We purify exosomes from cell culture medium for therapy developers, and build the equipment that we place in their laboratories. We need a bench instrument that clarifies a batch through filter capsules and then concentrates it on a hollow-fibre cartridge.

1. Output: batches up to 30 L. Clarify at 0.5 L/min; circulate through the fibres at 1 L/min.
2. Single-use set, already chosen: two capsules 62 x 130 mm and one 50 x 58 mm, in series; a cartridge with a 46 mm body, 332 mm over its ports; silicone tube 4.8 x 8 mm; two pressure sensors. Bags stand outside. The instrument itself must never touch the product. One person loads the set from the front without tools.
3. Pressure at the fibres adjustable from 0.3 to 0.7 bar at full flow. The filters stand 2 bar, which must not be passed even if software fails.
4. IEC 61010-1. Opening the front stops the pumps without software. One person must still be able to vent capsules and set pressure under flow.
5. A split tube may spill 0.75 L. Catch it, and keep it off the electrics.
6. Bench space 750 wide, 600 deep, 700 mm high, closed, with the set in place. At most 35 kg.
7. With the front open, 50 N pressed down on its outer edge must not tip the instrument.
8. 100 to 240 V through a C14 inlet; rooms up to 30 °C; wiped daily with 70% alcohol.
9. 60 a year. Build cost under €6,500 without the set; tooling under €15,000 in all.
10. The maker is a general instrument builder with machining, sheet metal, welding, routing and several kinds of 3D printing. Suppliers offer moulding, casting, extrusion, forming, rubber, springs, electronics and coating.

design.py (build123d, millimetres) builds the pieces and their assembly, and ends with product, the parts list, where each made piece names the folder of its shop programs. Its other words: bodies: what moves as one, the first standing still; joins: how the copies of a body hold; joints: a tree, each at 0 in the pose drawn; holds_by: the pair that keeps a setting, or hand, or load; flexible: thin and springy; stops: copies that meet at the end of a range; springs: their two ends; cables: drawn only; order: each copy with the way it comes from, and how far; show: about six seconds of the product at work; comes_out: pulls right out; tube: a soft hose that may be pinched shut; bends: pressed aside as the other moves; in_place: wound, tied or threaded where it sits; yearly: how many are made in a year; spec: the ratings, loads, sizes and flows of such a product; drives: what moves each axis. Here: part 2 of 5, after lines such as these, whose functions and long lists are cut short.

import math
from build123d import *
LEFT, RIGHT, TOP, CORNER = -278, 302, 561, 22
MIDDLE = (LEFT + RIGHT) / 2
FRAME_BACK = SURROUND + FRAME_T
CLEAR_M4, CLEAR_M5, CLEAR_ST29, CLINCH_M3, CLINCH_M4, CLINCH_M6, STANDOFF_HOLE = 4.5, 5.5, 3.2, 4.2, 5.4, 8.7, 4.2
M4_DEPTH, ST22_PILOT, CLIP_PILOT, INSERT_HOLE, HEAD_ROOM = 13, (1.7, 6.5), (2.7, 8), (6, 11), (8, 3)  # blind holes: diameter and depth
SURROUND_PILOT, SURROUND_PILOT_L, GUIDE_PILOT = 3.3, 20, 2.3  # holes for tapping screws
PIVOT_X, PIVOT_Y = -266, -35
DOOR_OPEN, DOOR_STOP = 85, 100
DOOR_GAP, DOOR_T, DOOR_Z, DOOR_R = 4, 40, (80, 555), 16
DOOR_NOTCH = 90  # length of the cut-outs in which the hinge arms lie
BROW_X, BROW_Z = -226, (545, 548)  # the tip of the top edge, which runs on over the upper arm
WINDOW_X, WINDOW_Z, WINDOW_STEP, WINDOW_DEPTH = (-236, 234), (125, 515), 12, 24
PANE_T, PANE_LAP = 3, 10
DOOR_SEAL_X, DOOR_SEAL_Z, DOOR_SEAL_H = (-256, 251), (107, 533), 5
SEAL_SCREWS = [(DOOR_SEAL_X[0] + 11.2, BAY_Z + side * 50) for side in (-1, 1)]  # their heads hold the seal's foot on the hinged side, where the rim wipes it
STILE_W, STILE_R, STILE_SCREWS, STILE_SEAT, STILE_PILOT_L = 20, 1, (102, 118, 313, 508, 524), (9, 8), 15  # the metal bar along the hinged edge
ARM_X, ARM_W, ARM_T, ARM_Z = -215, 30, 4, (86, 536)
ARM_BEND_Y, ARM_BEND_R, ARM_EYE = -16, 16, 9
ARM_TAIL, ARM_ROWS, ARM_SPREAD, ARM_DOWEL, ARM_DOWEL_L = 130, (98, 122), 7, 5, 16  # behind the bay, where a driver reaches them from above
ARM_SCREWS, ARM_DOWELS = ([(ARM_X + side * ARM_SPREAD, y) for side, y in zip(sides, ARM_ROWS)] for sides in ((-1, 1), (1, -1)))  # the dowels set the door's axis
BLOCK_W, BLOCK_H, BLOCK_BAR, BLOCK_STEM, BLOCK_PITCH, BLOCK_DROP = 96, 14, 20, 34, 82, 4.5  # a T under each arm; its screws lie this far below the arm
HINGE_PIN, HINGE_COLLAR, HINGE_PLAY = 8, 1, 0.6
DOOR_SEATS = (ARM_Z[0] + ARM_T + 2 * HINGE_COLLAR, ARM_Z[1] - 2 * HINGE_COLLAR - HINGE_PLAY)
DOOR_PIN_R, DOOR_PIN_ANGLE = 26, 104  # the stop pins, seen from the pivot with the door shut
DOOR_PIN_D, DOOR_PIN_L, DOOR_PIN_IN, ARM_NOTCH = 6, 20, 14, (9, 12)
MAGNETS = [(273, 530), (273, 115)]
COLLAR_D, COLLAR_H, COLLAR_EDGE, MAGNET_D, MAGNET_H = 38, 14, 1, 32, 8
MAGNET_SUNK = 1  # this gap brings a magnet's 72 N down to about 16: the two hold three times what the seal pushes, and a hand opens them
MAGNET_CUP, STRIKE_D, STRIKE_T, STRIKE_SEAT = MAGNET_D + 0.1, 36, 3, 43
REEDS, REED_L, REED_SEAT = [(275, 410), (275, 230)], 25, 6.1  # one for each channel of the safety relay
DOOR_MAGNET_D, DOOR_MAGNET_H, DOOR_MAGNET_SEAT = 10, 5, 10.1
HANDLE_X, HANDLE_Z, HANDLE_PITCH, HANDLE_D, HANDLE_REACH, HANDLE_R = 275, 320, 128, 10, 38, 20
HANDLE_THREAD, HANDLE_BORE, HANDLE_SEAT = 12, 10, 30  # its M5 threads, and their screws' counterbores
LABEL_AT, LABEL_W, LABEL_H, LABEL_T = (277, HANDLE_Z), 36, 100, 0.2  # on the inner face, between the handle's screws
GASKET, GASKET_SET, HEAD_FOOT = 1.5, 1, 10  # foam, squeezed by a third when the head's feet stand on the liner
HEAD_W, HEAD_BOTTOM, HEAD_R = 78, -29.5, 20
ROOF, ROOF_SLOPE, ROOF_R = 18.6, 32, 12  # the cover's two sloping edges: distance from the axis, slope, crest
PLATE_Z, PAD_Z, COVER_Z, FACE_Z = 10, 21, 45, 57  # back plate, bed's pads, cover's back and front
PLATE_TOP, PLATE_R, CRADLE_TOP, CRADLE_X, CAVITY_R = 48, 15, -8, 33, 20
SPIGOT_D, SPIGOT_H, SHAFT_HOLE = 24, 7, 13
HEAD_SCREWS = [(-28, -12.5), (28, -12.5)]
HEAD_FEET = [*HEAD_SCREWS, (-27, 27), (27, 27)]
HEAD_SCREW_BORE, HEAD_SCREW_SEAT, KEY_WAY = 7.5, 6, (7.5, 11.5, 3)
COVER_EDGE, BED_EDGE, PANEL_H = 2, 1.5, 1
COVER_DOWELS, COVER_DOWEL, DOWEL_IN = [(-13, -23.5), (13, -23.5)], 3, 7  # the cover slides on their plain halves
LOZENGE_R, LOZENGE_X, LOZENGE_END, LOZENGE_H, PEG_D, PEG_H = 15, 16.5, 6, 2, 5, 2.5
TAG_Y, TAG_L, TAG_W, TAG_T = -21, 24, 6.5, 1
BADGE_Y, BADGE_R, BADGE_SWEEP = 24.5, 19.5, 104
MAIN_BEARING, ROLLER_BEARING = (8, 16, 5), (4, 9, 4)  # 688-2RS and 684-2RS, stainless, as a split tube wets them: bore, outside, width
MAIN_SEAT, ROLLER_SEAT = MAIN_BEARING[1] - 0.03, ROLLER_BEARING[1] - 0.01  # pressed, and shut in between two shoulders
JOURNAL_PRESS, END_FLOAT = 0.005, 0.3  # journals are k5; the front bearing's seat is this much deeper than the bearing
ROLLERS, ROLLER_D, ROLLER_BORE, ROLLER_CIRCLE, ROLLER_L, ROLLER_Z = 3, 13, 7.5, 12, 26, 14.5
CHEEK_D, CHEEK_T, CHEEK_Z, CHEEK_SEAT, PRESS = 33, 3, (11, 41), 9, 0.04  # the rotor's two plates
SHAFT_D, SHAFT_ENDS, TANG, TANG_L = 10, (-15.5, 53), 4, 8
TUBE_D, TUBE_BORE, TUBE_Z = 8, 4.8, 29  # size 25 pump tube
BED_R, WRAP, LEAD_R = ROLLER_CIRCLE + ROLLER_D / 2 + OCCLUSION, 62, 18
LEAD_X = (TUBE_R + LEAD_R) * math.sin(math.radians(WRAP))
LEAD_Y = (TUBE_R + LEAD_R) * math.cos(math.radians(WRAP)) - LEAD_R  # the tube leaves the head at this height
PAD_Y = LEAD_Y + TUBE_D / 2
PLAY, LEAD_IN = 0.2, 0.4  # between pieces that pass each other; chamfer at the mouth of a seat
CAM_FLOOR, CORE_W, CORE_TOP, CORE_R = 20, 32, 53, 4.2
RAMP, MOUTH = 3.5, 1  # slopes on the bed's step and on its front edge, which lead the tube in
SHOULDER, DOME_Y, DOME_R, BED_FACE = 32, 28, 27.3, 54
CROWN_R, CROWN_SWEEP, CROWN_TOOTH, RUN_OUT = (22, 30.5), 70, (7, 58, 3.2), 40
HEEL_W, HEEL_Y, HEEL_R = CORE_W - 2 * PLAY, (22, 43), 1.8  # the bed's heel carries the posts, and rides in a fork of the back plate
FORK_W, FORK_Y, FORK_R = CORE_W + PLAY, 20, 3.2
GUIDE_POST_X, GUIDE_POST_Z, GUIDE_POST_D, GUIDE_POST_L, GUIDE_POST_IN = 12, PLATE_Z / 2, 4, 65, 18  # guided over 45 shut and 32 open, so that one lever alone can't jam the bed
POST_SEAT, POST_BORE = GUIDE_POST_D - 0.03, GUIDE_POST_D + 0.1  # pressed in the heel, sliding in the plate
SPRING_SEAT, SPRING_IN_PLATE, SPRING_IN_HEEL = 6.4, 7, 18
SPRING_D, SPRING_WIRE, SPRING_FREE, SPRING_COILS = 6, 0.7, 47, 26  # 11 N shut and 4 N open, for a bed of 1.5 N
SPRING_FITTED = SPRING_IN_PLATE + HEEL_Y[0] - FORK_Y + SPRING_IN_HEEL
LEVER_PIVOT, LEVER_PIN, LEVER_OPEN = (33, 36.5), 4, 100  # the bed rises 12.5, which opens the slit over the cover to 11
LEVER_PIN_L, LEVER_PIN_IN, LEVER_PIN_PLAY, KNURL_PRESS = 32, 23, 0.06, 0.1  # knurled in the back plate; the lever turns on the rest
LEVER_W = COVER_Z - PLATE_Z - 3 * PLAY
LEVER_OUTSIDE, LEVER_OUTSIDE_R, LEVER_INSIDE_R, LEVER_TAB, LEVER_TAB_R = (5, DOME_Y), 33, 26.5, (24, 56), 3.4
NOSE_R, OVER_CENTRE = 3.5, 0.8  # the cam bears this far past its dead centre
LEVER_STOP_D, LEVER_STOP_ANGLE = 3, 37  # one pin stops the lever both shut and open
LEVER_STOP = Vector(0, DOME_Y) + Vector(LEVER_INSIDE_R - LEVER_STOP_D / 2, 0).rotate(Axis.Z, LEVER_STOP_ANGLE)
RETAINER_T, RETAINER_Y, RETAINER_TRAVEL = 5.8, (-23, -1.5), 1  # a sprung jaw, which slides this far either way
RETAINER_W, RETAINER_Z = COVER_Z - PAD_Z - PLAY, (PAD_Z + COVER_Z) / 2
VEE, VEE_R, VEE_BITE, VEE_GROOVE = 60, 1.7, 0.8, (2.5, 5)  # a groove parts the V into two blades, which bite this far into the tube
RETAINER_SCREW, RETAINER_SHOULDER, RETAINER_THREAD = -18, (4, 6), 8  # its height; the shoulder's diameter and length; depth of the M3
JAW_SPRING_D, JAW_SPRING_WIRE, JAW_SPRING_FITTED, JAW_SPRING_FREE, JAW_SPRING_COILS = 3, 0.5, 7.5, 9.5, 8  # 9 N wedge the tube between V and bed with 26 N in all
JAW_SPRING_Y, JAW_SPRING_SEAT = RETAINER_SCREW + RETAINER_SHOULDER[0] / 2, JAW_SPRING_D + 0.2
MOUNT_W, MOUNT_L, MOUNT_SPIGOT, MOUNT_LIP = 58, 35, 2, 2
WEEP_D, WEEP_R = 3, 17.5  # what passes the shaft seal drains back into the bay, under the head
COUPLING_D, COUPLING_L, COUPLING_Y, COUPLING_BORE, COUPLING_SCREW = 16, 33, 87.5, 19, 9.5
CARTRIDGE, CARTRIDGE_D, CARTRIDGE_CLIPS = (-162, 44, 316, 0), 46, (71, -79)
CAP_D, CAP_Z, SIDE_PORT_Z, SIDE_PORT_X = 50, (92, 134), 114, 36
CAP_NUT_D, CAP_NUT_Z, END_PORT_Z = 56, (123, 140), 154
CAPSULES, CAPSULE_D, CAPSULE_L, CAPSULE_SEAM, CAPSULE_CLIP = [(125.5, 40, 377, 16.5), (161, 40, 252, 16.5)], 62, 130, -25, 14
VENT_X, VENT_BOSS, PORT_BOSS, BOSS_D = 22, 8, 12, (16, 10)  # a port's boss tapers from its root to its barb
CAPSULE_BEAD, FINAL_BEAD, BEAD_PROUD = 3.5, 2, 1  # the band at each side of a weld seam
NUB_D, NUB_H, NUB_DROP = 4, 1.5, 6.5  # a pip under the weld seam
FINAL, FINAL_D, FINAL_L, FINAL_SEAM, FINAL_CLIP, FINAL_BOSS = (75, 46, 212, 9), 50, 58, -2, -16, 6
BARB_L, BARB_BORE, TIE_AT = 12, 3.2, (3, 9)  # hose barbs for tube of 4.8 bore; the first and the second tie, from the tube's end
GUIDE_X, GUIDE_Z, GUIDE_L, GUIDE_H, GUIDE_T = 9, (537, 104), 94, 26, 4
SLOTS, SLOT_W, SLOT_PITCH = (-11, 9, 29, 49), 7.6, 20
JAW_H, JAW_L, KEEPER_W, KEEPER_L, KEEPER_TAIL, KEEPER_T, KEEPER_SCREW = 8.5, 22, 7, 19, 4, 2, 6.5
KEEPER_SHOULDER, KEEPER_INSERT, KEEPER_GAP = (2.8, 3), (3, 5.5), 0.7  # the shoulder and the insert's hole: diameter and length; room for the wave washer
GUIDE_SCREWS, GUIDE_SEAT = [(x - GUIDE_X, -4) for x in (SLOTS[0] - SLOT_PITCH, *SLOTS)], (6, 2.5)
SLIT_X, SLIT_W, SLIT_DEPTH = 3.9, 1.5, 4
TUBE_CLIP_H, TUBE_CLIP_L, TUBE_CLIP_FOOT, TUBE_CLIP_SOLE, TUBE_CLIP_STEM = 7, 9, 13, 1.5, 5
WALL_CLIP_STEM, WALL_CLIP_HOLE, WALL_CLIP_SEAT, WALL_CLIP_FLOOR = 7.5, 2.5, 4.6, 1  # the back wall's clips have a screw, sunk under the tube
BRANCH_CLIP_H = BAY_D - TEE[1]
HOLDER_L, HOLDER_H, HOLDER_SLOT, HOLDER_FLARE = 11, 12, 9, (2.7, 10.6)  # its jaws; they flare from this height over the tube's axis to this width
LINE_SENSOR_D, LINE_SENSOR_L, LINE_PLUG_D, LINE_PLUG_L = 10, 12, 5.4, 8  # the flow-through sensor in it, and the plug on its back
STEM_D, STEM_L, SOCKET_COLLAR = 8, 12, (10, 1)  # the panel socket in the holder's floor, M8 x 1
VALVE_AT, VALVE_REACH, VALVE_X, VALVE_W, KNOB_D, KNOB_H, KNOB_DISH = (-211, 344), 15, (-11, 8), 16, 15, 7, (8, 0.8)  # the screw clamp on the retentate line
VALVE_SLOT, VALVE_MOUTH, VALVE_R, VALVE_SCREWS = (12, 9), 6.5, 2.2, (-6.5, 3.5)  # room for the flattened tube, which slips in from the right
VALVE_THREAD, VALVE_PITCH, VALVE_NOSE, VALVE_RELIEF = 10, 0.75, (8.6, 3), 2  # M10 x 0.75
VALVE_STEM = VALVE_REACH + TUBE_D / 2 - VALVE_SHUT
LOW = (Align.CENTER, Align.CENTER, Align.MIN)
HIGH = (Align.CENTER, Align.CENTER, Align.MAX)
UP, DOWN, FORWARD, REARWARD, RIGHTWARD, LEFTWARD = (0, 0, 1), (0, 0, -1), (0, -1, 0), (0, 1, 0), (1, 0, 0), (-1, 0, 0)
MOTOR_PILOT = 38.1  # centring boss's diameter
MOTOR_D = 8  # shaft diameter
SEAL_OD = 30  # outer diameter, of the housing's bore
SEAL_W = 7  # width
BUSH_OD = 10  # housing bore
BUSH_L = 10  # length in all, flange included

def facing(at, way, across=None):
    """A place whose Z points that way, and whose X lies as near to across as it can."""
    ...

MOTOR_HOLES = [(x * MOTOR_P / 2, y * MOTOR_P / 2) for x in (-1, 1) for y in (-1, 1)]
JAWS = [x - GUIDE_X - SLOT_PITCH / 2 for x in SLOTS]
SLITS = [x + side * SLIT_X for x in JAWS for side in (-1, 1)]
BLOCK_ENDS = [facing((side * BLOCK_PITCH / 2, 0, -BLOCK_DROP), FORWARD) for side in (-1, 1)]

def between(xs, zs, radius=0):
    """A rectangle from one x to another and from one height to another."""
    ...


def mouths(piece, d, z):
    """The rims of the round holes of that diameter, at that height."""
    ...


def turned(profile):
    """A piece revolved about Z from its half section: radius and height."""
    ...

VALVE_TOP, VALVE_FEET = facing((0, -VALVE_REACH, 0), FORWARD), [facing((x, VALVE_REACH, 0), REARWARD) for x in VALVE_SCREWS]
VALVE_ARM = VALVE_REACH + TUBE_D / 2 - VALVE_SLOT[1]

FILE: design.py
def make_valve_body():
    """The tube runs along Z through the origin and lies on the anvil; the back wall is at +Y."""
    (width, height), anvil = VALVE_SLOT, TUBE_D / 2
    with BuildPart() as body:
        with BuildSketch() as outline:
            add(between(VALVE_X, (-VALVE_REACH, VALVE_REACH)))
            fillet(outline.vertices().group_by(Axis.Y)[0], VALVE_R)
            add(between((-width / 2, width / 2), (anvil - height, anvil), VALVE_R), mode=Mode.SUBTRACT)
            add(between((0, width), (anvil - height, anvil - height + VALVE_MOUTH)), mode=Mode.SUBTRACT)
            fillet([v for v in outline.vertices() if abs(v.X - VALVE_X[1]) < 0.01 and abs(v.Y) < height], 1.2)
        extrude(amount=VALVE_W / 2, both=True)
        with Locations(VALVE_TOP):
            Hole(VALVE_THREAD / 2, VALVE_ARM + 2 * VALVE_PITCH)  # M10 x 0.75
        with Locations(*VALVE_FEET):
            Hole(CLIP_PILOT[0] / 2, CLIP_PILOT[1])
    return body.part


NOSE_SIDE, VALVE_SIDE, KNOB_TOP = VALVE_NOSE[0] / 2, VALVE_THREAD / 2, VALVE_STEM + KNOB_H
VALVE_PROFILE = [
    (0, 0), (NOSE_SIDE - 0.8, 0), (NOSE_SIDE, 0.8), (NOSE_SIDE, VALVE_NOSE[1]), (VALVE_SIDE, VALVE_NOSE[1] + VALVE_SIDE - NOSE_SIDE), (VALVE_SIDE, VALVE_STEM - VALVE_RELIEF),
    (NOSE_SIDE, VALVE_STEM - VALVE_RELIEF), (NOSE_SIDE, VALVE_STEM), (KNOB_D / 2, VALVE_STEM), (KNOB_D / 2, KNOB_TOP - 1), (KNOB_D / 2 - 1, KNOB_TOP), (0, KNOB_TOP),
]


def make_valve_screw():
    """Its nose, at Z = 0, throttles the retentate and so sets the pressure across the fibres; the knob is knurled."""
    with BuildPart() as knob:
        add(turned(VALVE_PROFILE))
        with Locations((0, 0, KNOB_TOP)):
            Hole(KNOB_DISH[0] / 2, KNOB_DISH[1])
    return knob.part


def make_tube_guide():
    jaw = SLOT_PITCH - SLOT_W
    with BuildPart() as guide:
        with BuildSketch():
            RectangleRounded(GUIDE_L, GUIDE_H, 2)
        extrude(amount=GUIDE_T)
        with BuildSketch(Plane.XY.offset(GUIDE_T)):
            with Locations(*[(x, 0) for x in JAWS]):
                RectangleRounded(jaw, JAW_L, 1.2)
            with Locations((JAWS[-1] + jaw / 2 + SLOT_W + 1.3, 0)):
                RectangleRounded(2.6, JAW_L, 1.2)
        extrude(amount=JAW_H)
        with BuildSketch(Plane.XY.offset(GUIDE_T + JAW_H)):
            with Locations(*[(x, 0) for x in SLITS]):
                Rectangle(SLIT_W, JAW_L)  # slits leave a springy finger at each side of a slot
        extrude(amount=-SLIT_DEPTH, mode=Mode.SUBTRACT)
        with Locations(*[(x, KEEPER_SCREW, GUIDE_T + JAW_H) for x in JAWS]):
            Hole(KEEPER_INSERT[0] / 2, KEEPER_INSERT[1])  # for a heat-set insert M2
        with Locations(*[(x, y, GUIDE_T) for x, y in GUIDE_SCREWS]):
            CounterBoreHole(CLEAR_ST29 / 2, GUIDE_SEAT[0] / 2, GUIDE_SEAT[1], GUIDE_T)
    return guide.part


def make_guide_keeper():
    """A finger swings it over its slot, against a wave washer's friction."""
    with BuildPart() as keeper:
        with BuildSketch():
            with Locations((0, KEEPER_TAIL - KEEPER_L / 2)):
                RectangleRounded(KEEPER_W, KEEPER_L, 2)
            Circle((KEEPER_SHOULDER[0] + PLAY) / 2, mode=Mode.SUBTRACT)
        extrude(amount=KEEPER_T)
    return keeper.part


def tube_clip(height, stem):
    """The tube runs along X through the origin; the foot lies that far down."""
    with BuildPart() as clip:
        with BuildSketch(Plane.YZ):
            Circle(TUBE_D / 2 + 1.2)
            with Locations((0, -height)):
                Rectangle(TUBE_CLIP_FOOT, TUBE_CLIP_SOLE, align=(Align.CENTER, Align.MIN))
                Rectangle(stem, height, align=(Align.CENTER, Align.MIN))
            Circle(TUBE_D / 2 - 0.1, mode=Mode.SUBTRACT)
            Polygon((-3.2, 0), (3.2, 0), (3.2, 2.6), (4.4, 5.2), (-4.4, 5.2), (-3.2, 2.6), align=None, mode=Mode.SUBTRACT)
        extrude(amount=TUBE_CLIP_L / 2, both=True)
    return clip.part


def screwed_clip(height):
    with BuildPart() as clip:
        add(tube_clip(height, WALL_CLIP_STEM))
        CounterBoreHole(WALL_CLIP_HOLE / 2, WALL_CLIP_SEAT / 2, height - WALL_CLIP_FLOOR, height)
    return clip.part


def make_tube_clip():
    return tube_clip(TUBE_CLIP_H, TUBE_CLIP_STEM)


def make_wall_clip():
    return screwed_clip(TUBE_CLIP_H)


def make_branch_clip():
    """It holds the loop's pressure sensor upright by its tube."""
    return screwed_clip(BRANCH_CLIP_H)


def make_sensor_holder():
    """Its jaws snap over the line sensor, which runs along X through the origin, and keep its plug home; the socket's collar clamps its floor to the wall."""
    (start, mouth), top = HOLDER_FLARE, HOLDER_H - TUBE_CLIP_H
    with BuildPart() as holder:
        with BuildSketch(Plane.YZ):
            with Locations((0, -TUBE_CLIP_H)):
                Rectangle(TUBE_CLIP_FOOT, HOLDER_H, align=(Align.CENTER, Align.MIN))
            with Locations((0, TUBE_CLIP_SOLE - TUBE_CLIP_H)):
                Rectangle(HOLDER_SLOT, HOLDER_H, align=(Align.CENTER, Align.MIN), mode=Mode.SUBTRACT)
            Circle((LINE_SENSOR_D + PLAY) / 2, mode=Mode.SUBTRACT)
            Polygon((-HOLDER_SLOT / 2, start), (HOLDER_SLOT / 2, start), (mouth / 2, top), (-mouth / 2, top), align=None, mode=Mode.SUBTRACT)
        extrude(amount=HOLDER_L / 2, both=True)
        Hole((STEM_D + PLAY) / 2, TUBE_CLIP_H)
    return holder.part


# ================================================================ door: X and Y as on the cabinet when it is shut, Z = 0 its inner face
def pane_outline(less=0):
    inset = WINDOW_STEP - PANE_LAP + less
    return between((WINDOW_X[0] + inset, WINDOW_X[1] - inset), (WINDOW_Z[0] + inset, WINDOW_Z[1] - inset), 10 - less)


def door_point(radius, angle):
    """x and y of a point that lies so from the pivot."""
    return Vector(PIVOT_X, PIVOT_Y) + Vector(radius, 0).rotate(Axis.Z, angle)


DOOR_PIN = door_point(DOOR_PIN_R, DOOR_PIN_ANGLE)
DOOR_BUSHES = [facing((PIVOT_X, z, -PIVOT_Y - DOOR_GAP), (0, way, 0)) for z, way in zip(DOOR_SEATS, (-1, 1))]
DOOR_PIN_SEATS = [facing((DOOR_PIN.X, z, -DOOR_PIN.Y - DOOR_GAP), (0, way, 0)) for z, way in zip(DOOR_SEATS, (-1, 1))]
STILE_SEATS, STILE_PILOTS = ([facing((x, z, DOOR_T / 2), LEFTWARD) for z in STILE_SCREWS] for x in (LEFT, LEFT + STILE_W))
HANDLE_FEET = [(HANDLE_X, HANDLE_Z + side * HANDLE_PITCH / 2) for side in (-1, 1)]
STRIKE_Z = COLLAR_H - DOOR_GAP


def make_door_frame():
    with BuildPart() as door:
        with BuildSketch() as outline:
            add(between((LEFT + DOOR_NOTCH, RIGHT), DOOR_Z))
            fillet(outline.vertices().group_by(Axis.X)[-1], DOOR_R)
            add(between((LEFT + STILE_W, MIDDLE), DOOR_SEATS))
            Polygon((BROW_X, BROW_Z[0]), (LEFT + DOOR_NOTCH, BROW_Z[0]), (LEFT + DOOR_NOTCH, DOOR_Z[1]), (BROW_X, BROW_Z[1]), align=None)
            fillet([v for v in outline.vertices() if abs(v.X - LEFT - DOOR_NOTCH) < 0.01], 5.5)
            fillet([v for v in outline.vertices() if abs(v.X - BROW_X) < 0.01], 1.2)
            add(between((WINDOW_X[0] + WINDOW_STEP, WINDOW_X[1] - WINDOW_STEP), (WINDOW_Z[0] + WINDOW_STEP, WINDOW_Z[1] - WINDOW_STEP), 6), mode=Mode.SUBTRACT)
        extrude(amount=DOOR_T)
        extrude(between(WINDOW_X, WINDOW_Z, 6), WINDOW_DEPTH, mode=Mode.SUBTRACT)
        extrude(Plane.XY.offset(DOOR_T) * pane_outline(), -PANE_T, mode=Mode.SUBTRACT)
        with Locations(Rot(180, 0, 0)):
            with Locations(*[(x, -z) for x, z in MAGNETS]):
                Hole(STRIKE_SEAT / 2, STRIKE_Z + STRIKE_T)
            with Locations(*[(x, -z) for x, z in REEDS]):
                Hole(DOOR_MAGNET_SEAT / 2, DOOR_MAGNET_H)
            with Locations(*[(x, -z) for x, z in SEAL_SCREWS]):
                Hole(ST22_PILOT[0] / 2, ST22_PILOT[1])
            with Locations(*[(x, -z) for x, z in HANDLE_FEET]):
                CounterBoreHole(CLEAR_M5 / 2, HANDLE_BORE / 2, HANDLE_SEAT, DOOR_T)
        with Locations(*STILE_PILOTS):
            Hole(SURROUND_PILOT / 2, STILE_PILOT_L)
    return door.part


def make_hinge_stile():
    """It takes the bushes and the stop pins; with the door shut, its screws free the leaf."""
    with BuildPart() as stile:
        extrude(between((LEFT, LEFT + STILE_W), DOOR_SEATS), DOOR_T)
        fillet(stile.edges().filter_by(Axis.Y), STILE_R)
        with Locations(*STILE_SEATS):
            CounterBoreHole(CLEAR_M4 / 2, STILE_SEAT[0] / 2, STILE_SEAT[1], STILE_W)
        with Locations(*DOOR_BUSHES):
            Hole(BUSH_OD / 2, BUSH_L + 1)
        with Locations(*DOOR_PIN_SEATS):
            Hole(DOOR_PIN_D / 2, DOOR_PIN_IN)
    return stile.part


def make_pane():
    with BuildPart() as pane:
        extrude(pane_outline(1), PANE_T)
    return pane.part


# A thin leaning lip, pressed a fifth of its height, beside a low rib. It keeps splashes in; the two notches for the tubes pass under it.
DOOR_SEAL_SECTION = [(0, 0), (10, 0), (10, 1.2), (6.5, 1.2), (6.3, 1.9), (9.6, DOOR_SEAL_H), (8.4, DOOR_SEAL_H), (4.2, 1.2), (3, 1.2), (2.4, 3), (0.6, 3), (0, 2.4)]


def door_seal(length):
    """One side of the seal, mitred at both ends: it runs along X, with its outer edge on Y = 0."""
    with BuildPart() as seal:
        with BuildSketch(Plane.YZ):
            Polygon(*DOOR_SEAL_SECTION, align=None)
        extrude(amount=length / 2, both=True)
        with BuildSketch():
            Polygon((-length / 2, 0), (length / 2, 0), (0, length / 2), align=None)
        extrude(amount=DOOR_SEAL_H, mode=Mode.INTERSECT)
    return seal.part


def make_long_seal():
    return door_seal(DOOR_SEAL_X[1] - DOOR_SEAL_X[0])


def make_short_seal():
    return door_seal(DOOR_SEAL_Z[1] - DOOR_SEAL_Z[0])


def make_handle():
    half = HANDLE_PITCH / 2
    with BuildPart() as handle:
        with BuildLine(Plane.YZ):
            FilletPolyline((-half, 0), (-half, HANDLE_REACH), (half, HANDLE_REACH), (half, 0), radius=HANDLE_R)
        with BuildSketch():
            with Locations((0, -half)):
                Circle(HANDLE_D / 2)
        sweep()
        with Locations(*[facing((0, y, 0), DOWN) for y in (-half, half)]):
            Hole(2.5, HANDLE_THREAD)  # M5
    return handle.part


def make_strike():
    with BuildPart() as strike:
        Cylinder(STRIKE_D / 2, STRIKE_T, align=LOW)
    return strike.part


def make_door_label():
    """It warns against leaning on the open door."""
    with BuildPart() as label:
        with BuildSketch():
            RectangleRounded(LABEL_W, LABEL_H, 3)
        extrude(amount=LABEL_T)
    return label.part


def make_magnet_collar():
    with BuildPart() as collar:
        Cylinder(COLLAR_D / 2, COLLAR_H, align=LOW)
        chamfer(collar.edges().group_by(Axis.Z)[-1], COLLAR_EDGE)
        with Locations((0, 0, COLLAR_H)):
            CounterBoreHole(CLEAR_M5 / 2, MAGNET_CUP / 2, MAGNET_H + MAGNET_SUNK, COLLAR_H)
    return collar.part


def make_hinge_arm():
    """Lies as on the cabinet, seen from above."""
    inner, outer = ARM_X - ARM_W / 2, ARM_X + ARM_W / 2
    knee = Vector(inner - ARM_BEND_R, ARM_BEND_Y - ARM_BEND_R)
    with BuildPart() as arm:
        with BuildSketch():
            with BuildLine():
                Polyline((inner, ARM_BEND_Y), (inner, ARM_TAIL), (outer, ARM_TAIL), (outer, ARM_BEND_Y))
                RadiusArc((outer, ARM_BEND_Y), knee - Vector(0, ARM_W), ARM_BEND_R + ARM_W)
                TangentArc(knee - Vector(0, ARM_W), door_point(ARM_EYE, 195), tangent=LEFTWARD)
                ThreePointArc(door_point(ARM_EYE, 195), door_point(ARM_EYE, 120), door_point(ARM_EYE, 45))
                TangentArc(knee, door_point(ARM_EYE, 45), tangent=LEFTWARD)
                RadiusArc((inner, ARM_BEND_Y), knee, ARM_BEND_R)
            make_face()
            with Locations(Pos(PIVOT_X, PIVOT_Y) * Rot(0, 0, DOOR_PIN_ANGLE - DOOR_STOP) * Pos(DOOR_PIN_R, -DOOR_PIN_D / 2)):
                RectangleRounded(*ARM_NOTCH, 2, align=(Align.CENTER, Align.MIN), mode=Mode.SUBTRACT)  # the door's stop pin lands here
            with Locations((PIVOT_X, PIVOT_Y)):
                Circle(HINGE_PIN / 2, mode=Mode.SUBTRACT)
            with Locations(*ARM_SCREWS):
                Circle(CLEAR_M5 / 2, mode=Mode.SUBTRACT)
            with Locations(*ARM_DOWELS):
                Circle(ARM_DOWEL / 2, mode=Mode.SUBTRACT)
        extrude(amount=ARM_T, dir=UP)
        chamfer(mouths(arm, HINGE_PIN, 0) + mouths(arm, HINGE_PIN, ARM_T) + mouths(arm, ARM_DOWEL, ARM_T), LEAD_IN)
    return arm.part


def on_block(points):
    return [(x - ARM_X, y - FRAME_BACK, 0) for x, y in points]


def make_hinge_block():
    """The arm lies on Z = 0, the front frame at Y = 0."""
    with BuildPart() as block:
        with BuildSketch() as outline:
            Rectangle(BLOCK_W, BLOCK_BAR, align=(Align.CENTER, Align.MIN))
            Rectangle(BLOCK_STEM, ARM_TAIL - FRAME_BACK, align=(Align.CENTER, Align.MIN))
            fillet([v for v in outline.vertices() if abs(v.Y - BLOCK_BAR) < 0.01 and abs(v.X) < BLOCK_STEM], BLOCK_BAR)
        extrude(amount=-BLOCK_H)
        with Locations(*on_block(ARM_SCREWS)):
            Hole(2.5)  # M5
        with Locations(*on_block(ARM_DOWELS)):
            Hole(ARM_DOWEL / 2)
        with Locations(*BLOCK_ENDS):
            Hole(2, M4_DEPTH)  # M4
        chamfer(mouths(block, ARM_DOWEL, 0).filter_by(lambda e: any((e.arc_center - Vector(p)).length < 0.01 for p in on_block(ARM_DOWELS))), LEAD_IN)
    return block.part


HINGE_SEAT_R, HINGE_JOURNAL_R, HINGE_COLLAR_R = (HINGE_PIN + PRESS) / 2, HINGE_PIN / 2 - 0.02, 7
HINGE_PIN_PROFILE = [
    (0, -ARM_T), (HINGE_SEAT_R - LEAD_IN, -ARM_T), (HINGE_SEAT_R, LEAD_IN - ARM_T), (HINGE_SEAT_R, 0), (HINGE_COLLAR_R, 0), (HINGE_COLLAR_R, HINGE_COLLAR),
    (HINGE_JOURNAL_R, HINGE_COLLAR), (HINGE_JOURNAL_R, BUSH_L), (HINGE_JOURNAL_R - 0.5, BUSH_L + 0.5), (0, BUSH_L + 0.5),
]


def make_hinge_pin():
    return turned(HINGE_PIN_PROFILE)


# ================================================================ pump head and drive
def head_outline(top):
    """The head's lower body, from its rounded foot up to that height."""
    with BuildSketch() as outline:
        add(between((-HEAD_W / 2, HEAD_W / 2), (HEAD_BOTTOM, top)))
        fillet(outline.vertices().group_by(Axis.Y)[0], HEAD_R)
    return outline.sketch


def roof_outline(more=0):
    """All that lies under the cover's roof."""
    slope = math.radians(ROOF_SLOPE)
    crest = (ROOF + more) / math.cos(slope)
    eave = crest - HEAD_W * math.tan(slope)
    with BuildSketch() as roof:
        Polygon((-HEAD_W, -HEAD_W), (HEAD_W, -HEAD_W), (HEAD_W, eave), (0, crest), (-HEAD_W, eave), align=None)
        fillet(roof.vertices().sort_by(Axis.Y)[-1], ROOF_R + more)
    return roof.sketch


def cover_outline():
    return head_outline(PLATE_TOP) & roof_outline()


def lozenge_outline():
    slope = math.asin((LOZENGE_R - LOZENGE_END) / LOZENGE_X)
    with BuildSketch() as lozenge:
        Polygon((-LOZENGE_R / math.sin(slope), 0), (0, -LOZENGE_R / math.cos(slope)), (LOZENGE_R / math.sin(slope), 0), (0, LOZENGE_R / math.cos(slope)), align=None)
        fillet([v for v in lozenge.vertices() if abs(v.Y) < 0.01], LOZENGE_END)
        fillet([v for v in lozenge.vertices() if abs(v.X) < 0.01], LOZENGE_R)
    return lozenge.sketch


def badge_outline(less=0):
    with BuildSketch() as badge:
        SlotArc(Edge.make_circle(BADGE_R, Plane((0, BADGE_Y, 0)), 90 - BADGE_SWEEP / 2, 90 + BADGE_SWEEP / 2), TAG_W - 2 * less)
    return badge.sketch


def tag_outline():
    with BuildSketch() as tag:
        with Locations((0, TAG_Y)):
            SlotOverall(TAG_L, TAG_W)
    return tag.sketch


def key_ways():
    """The oval dimples round the head's two screws."""
    width, length, _ = KEY_WAY
    with BuildSketch() as ways:
        with Locations(*[(x, y - (length - width) / 2) for x, y in HEAD_SCREWS]):
            SlotOverall(length, width, rotation=90)
    return ways.sketch


def both_sides(x, y):
    return [(-x, y), (x, y)]


POST_SEATS = [facing((x, HEEL_Y[0], GUIDE_POST_Z), (0, 1, 0)) for x in (-GUIDE_POST_X, GUIDE_POST_X)]
POST_MOUTHS = [facing((x, HEAD_BOTTOM, GUIDE_POST_Z), (0, -1, 0)) for x in (-GUIDE_POST_X, GUIDE_POST_X)]
SPRING_MOUTH = facing((0, FORK_Y, GUIDE_POST_Z), (0, 1, 0))
RETAINER_SEATS = [facing((side * CRADLE_X, RETAINER_SCREW, TUBE_Z), (side, 0, 0)) for side in (-1, 1)]


def make_head_housing():
    with BuildPart() as housing:
        with BuildSketch() as plate:
            add(head_outline(PLATE_TOP))
            fillet(plate.vertices().group_by(Axis.Y)[-1], PLATE_R)
            add(between((-FORK_W / 2, FORK_W / 2), (FORK_Y, 2 * PLATE_TOP), FORK_R), mode=Mode.SUBTRACT)
        extrude(amount=PLATE_Z)
        extrude(head_outline(PAD_Y), PAD_Z)
        extrude(head_outline(CRADLE_TOP) & between((-CRADLE_X, CRADLE_X), (HEAD_BOTTOM, 0)), COVER_Z)
        Cylinder(SPIGOT_D / 2 - 0.03, SPIGOT_H, align=HIGH)  # pilots the head in the carrier
        chamfer(housing.edges().group_by(Axis.Z)[0], 2 * LEAD_IN)
        with Locations(*HEAD_FEET):
            Cylinder(HEAD_FOOT / 2, GASKET_SET, align=HIGH)
        with Locations((0, 0, PLATE_Z)):
            Cylinder(CAVITY_R, COVER_Z, align=LOW, mode=Mode.SUBTRACT)
            CounterBoreHole(SHAFT_HOLE / 2, MAIN_SEAT / 2, MAIN_BEARING[2], PLATE_Z + SPIGOT_H)
            with Locations(*both_sides(*LEVER_PIVOT)):
                Hole(LEVER_PIN / 2, PLATE_Z)
            with Locations(*both_sides(LEVER_STOP.X, LEVER_STOP.Y)):
                Hole(LEVER_STOP_D / 2, PLATE_Z)
        with Locations((0, 0, COVER_Z)):
            with Locations(*HEAD_SCREWS):
                Hole(CLEAR_M4 / 2, COVER_Z + GASKET_SET)
            with Locations(*COVER_DOWELS):
                Hole(COVER_DOWEL / 2, DOWEL_IN)
        with Locations(*POST_MOUTHS):
            Hole(POST_BORE / 2, HEEL_Y[0] - HEAD_BOTTOM)
        with Locations(SPRING_MOUTH):
            Hole(SPRING_SEAT / 2, SPRING_IN_PLATE)
        with Locations(*RETAINER_SEATS):
            Hole(1.5, RETAINER_THREAD)  # M3
        chamfer(mouths(housing, MAIN_SEAT, PLATE_Z), LEAD_IN)
    return housing.part


def make_head_cover():
    with BuildPart() as cover:
        extrude(Plane.XY.offset(COVER_Z) * cover_outline(), FACE_Z - COVER_Z)
        chamfer(cover.edges().group_by(Axis.Z)[-1], COVER_EDGE)
        extrude(Plane.XY.offset(FACE_Z) * lozenge_outline(), LOZENGE_H)
        chamfer(cover.edges().group_by(Axis.Z)[-1], 2 * LEAD_IN)
        with Locations(*[(x, y, FACE_Z + LOZENGE_H) for x, y in both_sides(LOZENGE_X, 0)]):
            Cylinder(PEG_D / 2, PEG_H, align=LOW)  # these locate a second head, stacked on the first
        chamfer(cover.edges().group_by(Axis.Z)[-1], 2 * LEAD_IN)
        extrude(Plane.XY.offset(FACE_Z) * tag_outline(), -TAG_T, mode=Mode.SUBTRACT)
        extrude(Plane.XY.offset(FACE_Z) * key_ways(), -KEY_WAY[2], mode=Mode.SUBTRACT)
        with Locations(*[(x, y, FACE_Z) for x, y in HEAD_SCREWS]):
            CounterBoreHole(CLEAR_M4 / 2, HEAD_SCREW_BORE / 2, HEAD_SCREW_SEAT, FACE_Z - COVER_Z)
        with Locations(Location((0, 0, COVER_Z), (180, 0, 0))):
            CounterBoreHole(SHAFT_HOLE / 2, MAIN_SEAT / 2, MAIN_BEARING[2] + END_FLOAT, FACE_Z)
            with Locations(*[(x, -y) for x, y in COVER_DOWELS]):
                Hole(COVER_DOWEL / 2, DOWEL_IN)
        chamfer(mouths(cover, MAIN_SEAT, COVER_Z), LEAD_IN)
    return cover.part


def bed_face_outline():
    """The bed's front wall: shoulders and dome over the cover's roof."""
    with BuildSketch() as wall:
        add(between((-HEAD_W / 2, HEAD_W / 2), (HEAD_BOTTOM, SHOULDER)))
        with Locations((0, DOME_Y)):
            Circle(DOME_R)
        fillet([v for v in wall.vertices() if abs(v.Y - SHOULDER) < 0.01 and abs(v.X) < DOME_R], 2.2)
        add(roof_outline(0.5), mode=Mode.SUBTRACT)
    return wall.sketch

def on_dome(radius, angle):
    """A point that lies so from the dome's centre; the angle runs from the top toward the right."""
    return Vector(0, DOME_Y) + Vector(0, radius).rotate(Axis.Z, -angle)


def crown_outline():
    """The ridged grip on top of the bed."""
    x, y, r = CROWN_TOOTH
    with BuildSketch() as crown:
        with Locations((0, DOME_Y)):
            Circle(CROWN_R[1])
            Circle(CROWN_R[0], mode=Mode.SUBTRACT)
            Polygon((0, 0), *[Vector(0, 2 * DOME_R).rotate(Axis.Z, side * CROWN_SWEEP / 2) for side in (-1, 1)], align=None, mode=Mode.INTERSECT)
        with Locations(*both_sides(x, y)):
            Circle(r)
        fillet([v for v in crown.vertices() if v.Y > y - r and abs(v.X) < x + r + 1], 2.2)
    return crown.sketch


def make_tube_bed():
    wall = COVER_Z - PLAY
    with BuildPart() as bed:
        with BuildSketch(Plane.XY.offset(PLATE_Z + PLAY)) as arch:
            touch = Vector(0, BED_R).rotate(Axis.Z, -WRAP)
            with BuildLine():
                Polyline((LEAD_X, PAD_Y), (HEAD_W / 2, PAD_Y), (HEAD_W / 2, CAM_FLOOR), (CORE_W / 2, CAM_FLOOR), (CORE_W / 2, CORE_TOP - 3), (CORE_W / 2 - 3, CORE_TOP), (0, CORE_TOP))
                RadiusArc((LEAD_X, PAD_Y), touch, LEAD_R - TUBE_D / 2)
                RadiusArc((0, BED_R), touch, BED_R)
                mirror(about=Plane.YZ)
            make_face()
            fillet([v for v in arch.vertices() if abs(v.Y - CAM_FLOOR) < 0.01 and abs(v.X) < CORE_W], CORE_R)
        extrude(amount=wall - PLATE_Z - PLAY, dir=UP)
        extrude(Plane.XY.offset(wall) * roof_outline(0.5 - PLAY), RAMP, dir=DOWN, taper=45, mode=Mode.SUBTRACT)
        extrude(between((-HEEL_W / 2, HEEL_W / 2), HEEL_Y, HEEL_R), PLATE_Z + PLAY, dir=UP)
        with BuildPart():
            extrude(Plane.XY.offset(wall) * bed_face_outline(), BED_FACE - wall)
            chamfer(edges().group_by(Axis.Z)[-1].filter_by(lambda e: e.center().Y > SHOULDER - 1 or abs(e.center().X) > HEAD_W / 2 - 1), BED_EDGE)
        with BuildPart():  # the chamfer runs out beside the grip
            with BuildSketch(Plane.XY.offset(wall)):
                add(bed_face_outline())
                Polygon(*[on_dome(2 * DOME_R, side * RUN_OUT) for side in (1, -1)], (0, DOME_Y), align=None, mode=Mode.INTERSECT)
            extrude(amount=BED_FACE - wall, dir=UP)
            with Locations(*[on_dome(DOME_R + 0.5, side * RUN_OUT) + Vector(0, 0, BED_FACE) for side in (-1, 1)]):
                Cone(0, BED_EDGE + 0.5, BED_EDGE + 0.5, align=HIGH, mode=Mode.SUBTRACT)
        with BuildSketch(Plane.XY.offset(BED_FACE)):  # raised panel
            Polygon((-17.5, 0), (17.5, 0), (14.5, 36), (-14.5, 36), align=None)
            with Locations((0, BADGE_Y)):
                Circle(BADGE_R - TAG_W / 2 - 1, mode=Mode.INTERSECT)
            add(roof_outline(0.5), mode=Mode.SUBTRACT)
        extrude(amount=PANEL_H, dir=UP)
        extrude(Plane.XY.offset(wall) * crown_outline(), FACE_Z - wall, dir=UP)
        extrude(Plane.XY.offset(BED_FACE) * badge_outline(), TAG_T, dir=DOWN, mode=Mode.SUBTRACT)
        extrude(Plane.XY.offset(BED_FACE + PANEL_H) * roof_outline(0.5 + MOUTH + PANEL_H), MOUTH + PANEL_H, dir=DOWN, taper=45, mode=Mode.SUBTRACT)
        with Locations(*POST_SEATS):
            Cylinder(POST_SEAT / 2, GUIDE_POST_IN, align=LOW, mode=Mode.SUBTRACT)
        with Locations(SPRING_MOUTH * Pos(0, 0, HEEL_Y[0] - FORK_Y)):
            Cylinder(SPRING_SEAT / 2, SPRING_IN_HEEL, align=LOW, mode=Mode.SUBTRACT)
    return bed.part


def make_right_lever():
    """The right-hand lever as it lies when shut, about the pump's axis."""
    x, y = LEVER_PIVOT
    nose = Vector(x + OVER_CENTRE, CAM_FLOOR + NOSE_R)
    on_outside = lambda angle: Vector(LEVER_OUTSIDE) + Vector(LEVER_OUTSIDE_R, 0).rotate(Axis.Z, angle)
    on_inside = lambda angle: Vector(0, DOME_Y) + Vector(LEVER_INSIDE_R, 0).rotate(Axis.Z, angle)
    on_tab = lambda angle: Vector(LEVER_TAB) + Vector(LEVER_TAB_R, 0).rotate(Axis.Z, angle)
    on_nose = lambda angle: nose + Vector(NOSE_R, 0).rotate(Axis.Z, angle)
    with BuildPart() as lever:
        with BuildSketch():
            with BuildLine():
                ThreePointArc(on_nose(205), on_nose(270), on_nose(345))
                Line(on_nose(345), on_outside(0))
                RadiusArc(on_outside(44), on_outside(0), LEVER_OUTSIDE_R)
                RadiusArc(on_outside(44), on_tab(5), 14)
                ThreePointArc(on_tab(5), on_tab(90), on_tab(170))
                RadiusArc(on_tab(170), on_inside(49.5) + Vector(0, 3), 9)
                Line(on_inside(49.5) + Vector(0, 3), on_inside(49.5))
                RadiusArc(on_inside(49.5), on_inside(22), LEVER_INSIDE_R)
                Line(on_inside(22), on_nose(205))
            make_face()
        extrude(amount=LEVER_W / 2, both=True)
        with Locations((x, y, -LEVER_W / 2)):
            Cylinder(LEVER_PIN / 2, LEVER_PIN_IN, align=LOW, mode=Mode.SUBTRACT)
    return lever.part


def make_left_lever():
    with BuildPart() as lever:
        add(mirror(make_right_lever(), Plane.YZ, mode=Mode.PRIVATE))
    return lever.part


LEVER_SEAT_R, LEVER_JOURNAL_R = (LEVER_PIN + KNURL_PRESS) / 2, (LEVER_PIN - LEVER_PIN_PLAY) / 2
LEVER_PIN_PROFILE = [
    (0, 0), (LEVER_SEAT_R, 0), (LEVER_SEAT_R, PLATE_Z - 2), (LEVER_JOURNAL_R, PLATE_Z - 1), (LEVER_JOURNAL_R, LEVER_PIN_L - LEAD_IN), (LEVER_JOURNAL_R - LEAD_IN, LEVER_PIN_L), (0, LEVER_PIN_L),
]


def make_lever_pin():
    """The thicker end is knurled."""
    return turned(LEVER_PIN_PROFILE)


VEE_X = RETAINER_Z - TUBE_Z
JAW_SPRING_MOUTH = facing((VEE_X, RETAINER_Y[0], RETAINER_T / 2), (0, -1, 0))
JAW_SPRING_DEPTH = JAW_SPRING_Y + JAW_SPRING_FITTED - RETAINER_Y[0]


def retainer_outline():
    """X runs toward the back wall from the retainer's middle, Y is the head's."""
    apex = Vector(VEE_X, LEAD_Y - (TUBE_D / 2 - VEE_BITE) / math.sin(math.radians(VEE / 2)))
    with BuildSketch() as retainer:
        add(between((-RETAINER_W / 2, RETAINER_W / 2), RETAINER_Y, 2))
        Polygon(apex, *[apex + Vector(0, 2 * TUBE_D).rotate(Axis.Z, side * VEE / 2) for side in (-1, 1)], align=None, mode=Mode.SUBTRACT)
        fillet([v for v in retainer.vertices() if (Vector(v) - apex).length < 0.01], VEE_R)
        fillet([v for v in retainer.vertices() if abs(v.Y - RETAINER_Y[1]) < 0.01 and abs(v.X - VEE_X) < TUBE_D / 2], VEE_R)
        with Locations((VEE_X, RETAINER_SCREW)):
            SlotCenterToCenter(2 * RETAINER_TRAVEL, RETAINER_SHOULDER[0] + PLAY / 2, rotation=90, mode=Mode.SUBTRACT)
    return retainer.sketch


def make_retainer():
    """It slides between back plate and cover, and wedges the tube against the shut bed. Its spring goes in from below, and stands on the screw's shoulder."""
    with BuildPart() as retainer:
        extrude(retainer_outline(), RETAINER_T)
        with Locations((0, RETAINER_Y[1], RETAINER_T / 2)):
            Box(RETAINER_W, 2 * VEE_GROOVE[1], VEE_GROOVE[0], mode=Mode.SUBTRACT)
        with Locations(JAW_SPRING_MOUTH):
            Hole(JAW_SPRING_SEAT / 2, JAW_SPRING_DEPTH)
    return retainer.part


def make_badge():
    with BuildPart() as badge:
        extrude(badge_outline(0.15), TAG_T, dir=UP)
    return badge.part


def make_type_plate():
    with BuildPart() as plate:
        with BuildSketch():
            SlotOverall(TAG_L - 0.3, TAG_W - 0.3)
        extrude(amount=TAG_T)
    return plate.part


def make_head_gasket():
    with BuildPart() as gasket:
        with BuildSketch():
            add(cover_outline())
            Circle(SPIGOT_D / 2 + 0.5, mode=Mode.SUBTRACT)
            with Locations(*HEAD_SCREWS):
                Circle(HEAD_FOOT / 2 + 0.3, mode=Mode.SUBTRACT)
            with Locations((0, HEAD_BOTTOM)):
                SlotCenterToCenter(-2 * (HEAD_BOTTOM + WEEP_R), WEEP_D + 1, rotation=90, mode=Mode.SUBTRACT)  # the weep's way out
        extrude(amount=GASKET)
    return gasket.part


JOURNAL_R, SEAT_R = (MAIN_BEARING[0] + JOURNAL_PRESS) / 2, (CHEEK_SEAT + PRESS) / 2
SHAFT_PROFILE = [
    (0, SHAFT_ENDS[0]), (JOURNAL_R - 0.5, SHAFT_ENDS[0]), (JOURNAL_R, SHAFT_ENDS[0] + 0.5), (JOURNAL_R, PLATE_Z), (SEAT_R, PLATE_Z), (SEAT_R, CHEEK_Z[0] + CHEEK_T), (SHAFT_D / 2, CHEEK_Z[0] + CHEEK_T),
    (SHAFT_D / 2, CHEEK_Z[1]), (SEAT_R, CHEEK_Z[1]), (SEAT_R, COVER_Z), (JOURNAL_R, COVER_Z), (JOURNAL_R, SHAFT_ENDS[1] - 0.5), (JOURNAL_R - 0.5, SHAFT_ENDS[1]), (0, SHAFT_ENDS[1]),
]


def make_rotor_shaft():
    flat = [(TANG / 2 - LEAD_IN, 0), (SHAFT_D, 0), (SHAFT_D, TANG_L), (TANG / 2, TANG_L), (TANG / 2, LEAD_IN)]
    with BuildPart() as shaft:
        add(turned(SHAFT_PROFILE))
        with BuildSketch(Plane.YZ):
            with Locations((0, SHAFT_ENDS[0])):
                Polygon(*flat, align=None)
            mirror(about=Plane.YZ)
        extrude(amount=SHAFT_D, both=True, mode=Mode.SUBTRACT)
    return shaft.part


ROLLER_PLACES = [Vector(0, ROLLER_CIRCLE).rotate(Axis.Z, k * 360 / ROLLERS) for k in range(ROLLERS)]
PIN_D = ROLLER_BEARING[0] - 0.01  # g6: the bearings' inner rings slide on, as only their outer rings turn
PIN_SEAT = PIN_D - PRESS


def make_rotor_plate():
    with BuildPart() as plate:
        with BuildSketch():
            Circle(CHEEK_D / 2)
            Circle(CHEEK_SEAT / 2, mode=Mode.SUBTRACT)
            with Locations(*ROLLER_PLACES):
                Circle(PIN_SEAT / 2, mode=Mode.SUBTRACT)
        extrude(amount=CHEEK_T)
        chamfer(mouths(plate, CHEEK_SEAT, CHEEK_T) + mouths(plate, PIN_SEAT, CHEEK_T), LEAD_IN)
    return plate.part


def make_roller():
    with BuildPart() as roller:
        Cylinder(ROLLER_D / 2, ROLLER_L, align=LOW)
        chamfer(roller.edges().filter_by(GeomType.CIRCLE), LEAD_IN)
        with Locations((0, 0, ROLLER_L), Location((0, 0, 0), (180, 0, 0))):
            CounterBoreHole(ROLLER_BORE / 2, ROLLER_SEAT / 2, ROLLER_BEARING[2], ROLLER_L)
        chamfer(mouths(roller, ROLLER_SEAT, 0) + mouths(roller, ROLLER_SEAT, ROLLER_L), LEAD_IN)
    return roller.part


PIN_R, PIN_HALF = PIN_D / 2, (CHEEK_Z[1] + CHEEK_T - CHEEK_Z[0]) / 2
PIN_WAIST = ROLLER_L / 2 - ROLLER_BEARING[2] - 0.05  # a little short, so that it never pushes the two bearings apart
PIN_END = [(2.5, PIN_WAIST), (PIN_R, PIN_WAIST), (PIN_R, PIN_HALF - 0.4), (PIN_R - 0.4, PIN_HALF), (0, PIN_HALF)]
PIN_PROFILE = [(r, -z) for r, z in PIN_END[::-1]] + PIN_END


def make_roller_pin():
    return turned(PIN_PROFILE)


def coil(d, wire, length):
    with BuildPart() as spring:
        Cylinder(d / 2, length, align=LOW)
        Cylinder(d / 2 - wire, length, align=LOW, mode=Mode.SUBTRACT)
    return spring.part


def make_bed_spring():
    return coil(SPRING_D, SPRING_WIRE, SPRING_FITTED)


def make_retainer_spring():
    return coil(JAW_SPRING_D, JAW_SPRING_WIRE, JAW_SPRING_FITTED)


PILOT_BORE, PILOT_DEPTH = MOTOR_PILOT + 0.1, MOUNT_L - MOUNT_LIP - SEAL_W - 1
MOUNT_WEEPS = [Vector(WEEP_R, 0).rotate(Axis.Z, 90 * k) for k in range(4)]  # whichever way the mount is turned, one meets the carrier's


def make_motor_mount():
    """Z = 0 lies on the carrier's back, bedded in flange sealant; the motor sits at -Z."""
    with BuildPart() as mount:
        with BuildSketch():
            RectangleRounded(MOUNT_W, MOUNT_W, 5)
        extrude(amount=-MOUNT_L)
        Cylinder(SPIGOT_D / 2 - 0.03, MOUNT_SPIGOT, align=LOW)
        chamfer(mount.edges().group_by(Axis.Z)[-1], LEAD_IN)
        with Locations(Location((0, 0, -MOUNT_L), (180, 0, 0))):
            Hole(PILOT_BORE / 2, PILOT_DEPTH)  # NEMA 23 pilot
            CounterBoreHole(COUPLING_D / 2 + 1, SEAL_OD / 2, MOUNT_L - MOUNT_LIP, MOUNT_L + MOUNT_SPIGOT)
            with Locations(*MOTOR_HOLES):
                Hole(CLEAR_M4 / 2, MOUNT_L)
        chamfer(mouths(mount, PILOT_BORE, -MOUNT_L) + mouths(mount, SEAL_OD, PILOT_DEPTH - MOUNT_L), 2 * LEAD_IN)
        with Locations(*MOUNT_WEEPS):
            Hole(WEEP_D / 2, MOUNT_L - PILOT_DEPTH)
    return mount.part


COUPLING_PROFILE = [(0, 0), (COUPLING_D / 2 - 0.5, 0), (COUPLING_D / 2, 0.5), (COUPLING_D / 2, COUPLING_L - 2.5), (COUPLING_D / 2 - 1, COUPLING_L), (0, COUPLING_L)]
SOCKET_L, SOCKET_W, COUPLING_FIT = 11, TANG + 0.4, MOTOR_D + 0.02  # the greased tang floats 0.2 each way; the pilots let the shafts stray 0.14
SET_SCREW_SEAT = facing((0, COUPLING_D / 2, COUPLING_SCREW), (0, 1, 0))


def make_coupling():
    """The motor's shaft enters at Z = 0, the rotor's tang at the top; the seal's track is ground."""
    with BuildPart() as coupling:
        add(turned(COUPLING_PROFILE))
        Cylinder(COUPLING_FIT / 2, COUPLING_BORE, align=LOW, mode=Mode.SUBTRACT)
        with BuildSketch(Plane.XY.offset(COUPLING_L)):
            SlotOverall(SOCKET_L, SOCKET_W)
        extrude(amount=-TANG_L, mode=Mode.SUBTRACT)
        chamfer(coupling.faces().sort_by(Axis.Z)[-1].inner_wires()[0].edges(), 2 * LEAD_IN)
        with Locations(SET_SCREW_SEAT):
            Hole(2, COUPLING_D / 2)  # M4
    return coupling.part


# ================================================================ the disposable set
# Its two modules are made up from bought filters, fittings and tube in a clean room, bagged and irradiated; the operator lays them in closed.
# The upper pump pushes the medium through all three capsules, coarse, fine and 0.2 um, into a reservoir bag, and later the buffer that washes it.
# The lower pump circulates that bag through the fibres, and at the end runs backward to empty the loop into it. No coupling is moved during a run.
# The bags for medium, reservoir and waste stand outside, and carry the sockets for the five plugs
def barb(root, boss_d, boss_l, closed=False):
    """A hose barb that points along the place's Z, on a boss below it; and its bore."""
    with BuildPart() as port:
        add(turned([(0, -boss_l), (boss_d / 2, -boss_l), (boss_d / 2, -1), (boss_d / 2 - 1, 0), (2.45, 0), (2.45, 7), (2.9, 7), (2.2, BARB_L), (0, BARB_L)]))
    return root * port.part, root * Solid.make_cylinder(BARB_BORE / 2, boss_l + BARB_L + 3, Plane.XY.offset(-boss_l - 3 * (not closed)))


END_PORT = Pos(0, 0, END_PORT_Z)
SIDE_PORT = facing((SIDE_PORT_X, 0, SIDE_PORT_Z), RIGHTWARD)
OVER = Rot(180, 0, 0)


def make_cartridge_tube():
    half = CAP_Z[0] + 12
    return turned([(CARTRIDGE_D / 2 - 2.5, -half), (CARTRIDGE_D / 2, -half), (CARTRIDGE_D / 2, half), (CARTRIDGE_D / 2 - 2.5, half)])


def make_cartridge_cap():
    inner, seat = CARTRIDGE_D / 2 - 2.5, CAP_Z[0] + 12
    port, bore = barb(SIDE_PORT, 11, SIDE_PORT_X - inner - 1)
    with BuildPart() as cap:
        add(turned([(CARTRIDGE_D / 2, CAP_Z[0]), (CAP_D / 2 - 0.8, CAP_Z[0]), (CAP_D / 2, seat), (CAP_D / 2, CAP_Z[1]), (inner, CAP_Z[1]), (inner, seat), (CARTRIDGE_D / 2, seat)]))
        add(port)
        add(bore, mode=Mode.SUBTRACT)
    return cap.part


def make_cartridge_nut():
    port, bore = barb(END_PORT, 12, END_PORT_Z - CAP_NUT_Z[1])
    r, (low, high) = CAP_NUT_D / 2, CAP_NUT_Z
    with BuildPart() as nut:
        add(turned([(CAP_D / 2, low), (r - 0.6, low), (r, low + 0.6), (r, high - 2), (r - 2, high), (0, high), (0, high - 3), (19, CAP_Z[1]), (CAP_D / 2, CAP_Z[1])]))
        with Locations((0, 0, low + 1)):
            with PolarLocations(r - 0.5, 8, 22.5):
                Cylinder(1.8, high - low - 3, align=LOW)
        add(port)
        add([bore, Solid.make_cylinder(BARB_BORE / 2, 6, Plane.XY.offset(CAP_Z[1]))], mode=Mode.SUBTRACT)
    return nut.part


def make_fibre_bundle():
    fibres = [Vector(0, 0), *(Vector(r, 0).rotate(Axis.Z, k * 360 / count) for r, count in ((7, 6), (14, 12)) for k in range(count))]
    with BuildPart() as bundle:
        with Locations((0, 0, CAP_Z[1] - 5), (0, 0, 5 - CAP_Z[1])):
            Cylinder(CARTRIDGE_D / 2 - 2.5, 10)  # potting
        with Locations(*fibres):
            Cylinder(2, 2 * CAP_Z[1] - 10)
            Cylinder(1.4, 2 * CAP_Z[1], mode=Mode.SUBTRACT)
    return bundle.part


def capsule_half(d, end, seam, boss, bead):
    """A cup from the weld seam up to its end, with a barb in the middle."""
    port, bore = barb(Pos(0, 0, end + boss), BOSS_D[1], boss)
    with BuildPart() as cup:
        with Locations((0, 0, seam)):
            Cylinder(d / 2, end - seam, align=LOW)
            fillet(cup.edges().group_by(Axis.Z)[-1], 6)
            Cylinder(d / 2 + BEAD_PROUD, bead, align=LOW)
            Cylinder(d / 2 - 2.5, end - seam - 3, align=LOW, mode=Mode.SUBTRACT)
        add(port)
        with Locations((0, 0, end)):
            Cone(BOSS_D[0] / 2, BOSS_D[1] / 2, boss - 2, align=LOW)
        add(bore, mode=Mode.SUBTRACT)
    return cup.part


def pleated_element(d, length, pleats):
    """Pleats round a hollow core, shut at the top, and sealed to the outlet at the foot."""
    foot, top = 3 - length / 2, length / 2 - 10
    with BuildPart() as element:
        with BuildSketch(Plane.XY.offset(foot + 6)):
            Polygon(*[Vector(d / 2 - 6 - 8 * (k % 2), 0).rotate(Axis.Z, k * 180 / pleats) for k in range(2 * pleats)], align=None)
        extrude(amount=top - foot - 8)
        with Locations((0, 0, foot + 5), (0, 0, top - 1)):
            Cylinder(d / 2 - 5.5, 2)
        with Locations((0, 0, foot)):
            Cylinder(9, 4, align=LOW)
            Cylinder(7, top - foot - 2, align=LOW, mode=Mode.SUBTRACT)
    return element.part


CAPSULE_PORT, VENT_PORT = Pos(0, 0, CAPSULE_L / 2 + PORT_BOSS), Pos(VENT_X, 0, CAPSULE_L / 2 + VENT_BOSS)
FINAL_PORT = Pos(0, 0, FINAL_L / 2 + FINAL_BOSS)


def make_capsule_bowl():
    port, bore = barb(VENT_PORT, 9, VENT_BOSS + 2)
    with BuildPart() as bowl:
        add(capsule_half(CAPSULE_D, CAPSULE_L / 2, CAPSULE_SEAM, PORT_BOSS, CAPSULE_BEAD))
        add(ring(CAPSULE_D, CAPSULE_D + 2 * BEAD_PROUD, 2 * CAPSULE_BEAD, -CAPSULE_SEAM))  # the upper seam, just over the clip
        add(port)
        add(bore, mode=Mode.SUBTRACT)
    return bowl.part


def make_capsule_base():
    with BuildPart() as base:
        add(capsule_half(CAPSULE_D, CAPSULE_L / 2, -CAPSULE_SEAM, PORT_BOSS, CAPSULE_BEAD))
        with Locations(facing((0, CAPSULE_D / 2, NUB_DROP - CAPSULE_SEAM), REARWARD)):
            Cylinder(NUB_D / 2, 2 * NUB_H)
        with Locations((-VENT_X, 0, CAPSULE_L / 2 - 2)):  # capped drain
            Cylinder(3.5, 6, align=LOW)
            with BuildSketch(Plane((-VENT_X, 0, CAPSULE_L / 2 + 3))):
                RegularPolygon(5.5, 10)
            extrude(amount=10)
    return base.part


def make_capsule_element():
    return pleated_element(CAPSULE_D, CAPSULE_L, 24)


def make_final_bowl():
    return capsule_half(FINAL_D, FINAL_L / 2, FINAL_SEAM, FINAL_BOSS, FINAL_BEAD)


def make_final_base():
    return capsule_half(FINAL_D, FINAL_L / 2, -FINAL_SEAM, FINAL_BOSS, FINAL_BEAD)


def make_final_element():
    return pleated_element(FINAL_D, FINAL_L, 18)


def fitting(profile, bore):
    """A body above Z = 0 with a barb that points down from it, bored that far up."""
    port, _ = barb(OVER, 8, 2)
    with BuildPart() as body:
        add([turned([(0, 1), *profile, (0, profile[-1][1])]), port])
        with Locations((0, 0, -BARB_L)):
            Cylinder(BARB_BORE / 2, BARB_L + bore, align=LOW, mode=Mode.SUBTRACT)
    return body.part


def make_vent_filter():  # 6% Luer outlet, and the collar of a Luer lock under the disc
    return fitting([(3.5, 1), (3.5, 3), (7.5, 3), (7.5, 5.5), (5.5, 6), (5.5, 9), (3.5, 9), (3.5, 12), (11, 13.5), (13, 14), (13, 17.5), (11, 18), (3, 19.5), (2.1, 19.5), (2, 24)], 24)


def make_line_coupling():
    """Its valve is shut until the bag's half is pushed on."""
    return fitting([(5, 1), (7, 5), (7, 18), (4.5, 18), (4.5, 22), (3.9, 22), (3.9, 23.5), (4.5, 23.5), (4.5, 30)], 26)


def make_sample_port():  # 6% Luer with its cap
    with BuildPart() as port:
        add(fitting([(3.5, 1), (3.5, 4), (5.5, 4), (5.5, 11), (3.5, 13), (3, 18)], 14))
        with Locations((0, 0, 13)):
            with GridLocations(0, 9, 1, 2):
                Box(1.5, 4, 3)  # the cap's wings
    return port.part


SENSOR_L = 46


def make_pressure_sensor():
    return fitting([(4, 1), (4, 8), (7, 9), (8.5, 12), (8.5, 30), (7, 34), (5, 36), (5, 40), (2.5, SENSOR_L)], 24)


TEE_PORTS = [facing(Vector(way) * 8, way) for way in (LEFTWARD, RIGHTWARD, UP)]


def make_tee():
    ports = [barb(place, 8.5, 8) for place in TEE_PORTS]
    with BuildPart() as tee:
        Box(9, 9, 9)
        add([port for port, _ in ports])
        add([bore for _, bore in ports], mode=Mode.SUBTRACT)
    return tee.part


PINCH_L = 26


def make_pinch_clamp():
    with BuildPart() as clamp:
        with BuildSketch(Plane.XZ):
            RectangleRounded(17, PINCH_L, 6)
            RectangleRounded(14, PINCH_L - 3, 4.5, mode=Mode.SUBTRACT)
            for side in (-1, 1):
                Polygon((side * 7.5, -6), (side * 3.7, -3), (side * 3.7, -2), (side * 7.5, 1), align=None)
            with Locations((-9.5, PINCH_L / 2 - 2.5)):
                Rectangle(8, 2, rotation=-20)
        extrude(amount=6, both=True)
        with Locations((0, 0, PINCH_L / 2), (0, 0, -PINCH_L / 2)):
            Cylinder(TUBE_D / 2 + 0.2, 8, mode=Mode.SUBTRACT)
    return clamp.part


def make_hose_tie():
    with BuildPart() as tie:
        Cylinder(TUBE_D / 2 + 0.9, 2.5)
        with Locations((TUBE_D / 2 + 1.5, 0, 0)):
            Box(3, 3.5, 3.5)
        Cylinder(TUBE_D / 2 - 0.15, 4, mode=Mode.SUBTRACT)
    return tie.part


LINE_PORTS = [facing(Vector(way) * LINE_SENSOR_L / 2, way) for way in (LEFTWARD, RIGHTWARD)]
SOCKET_Z = TUBE_CLIP_SOLE - TUBE_CLIP_H  # the holder's floor
SOCKET_FACE = SOCKET_Z + SOCKET_COLLAR[1]
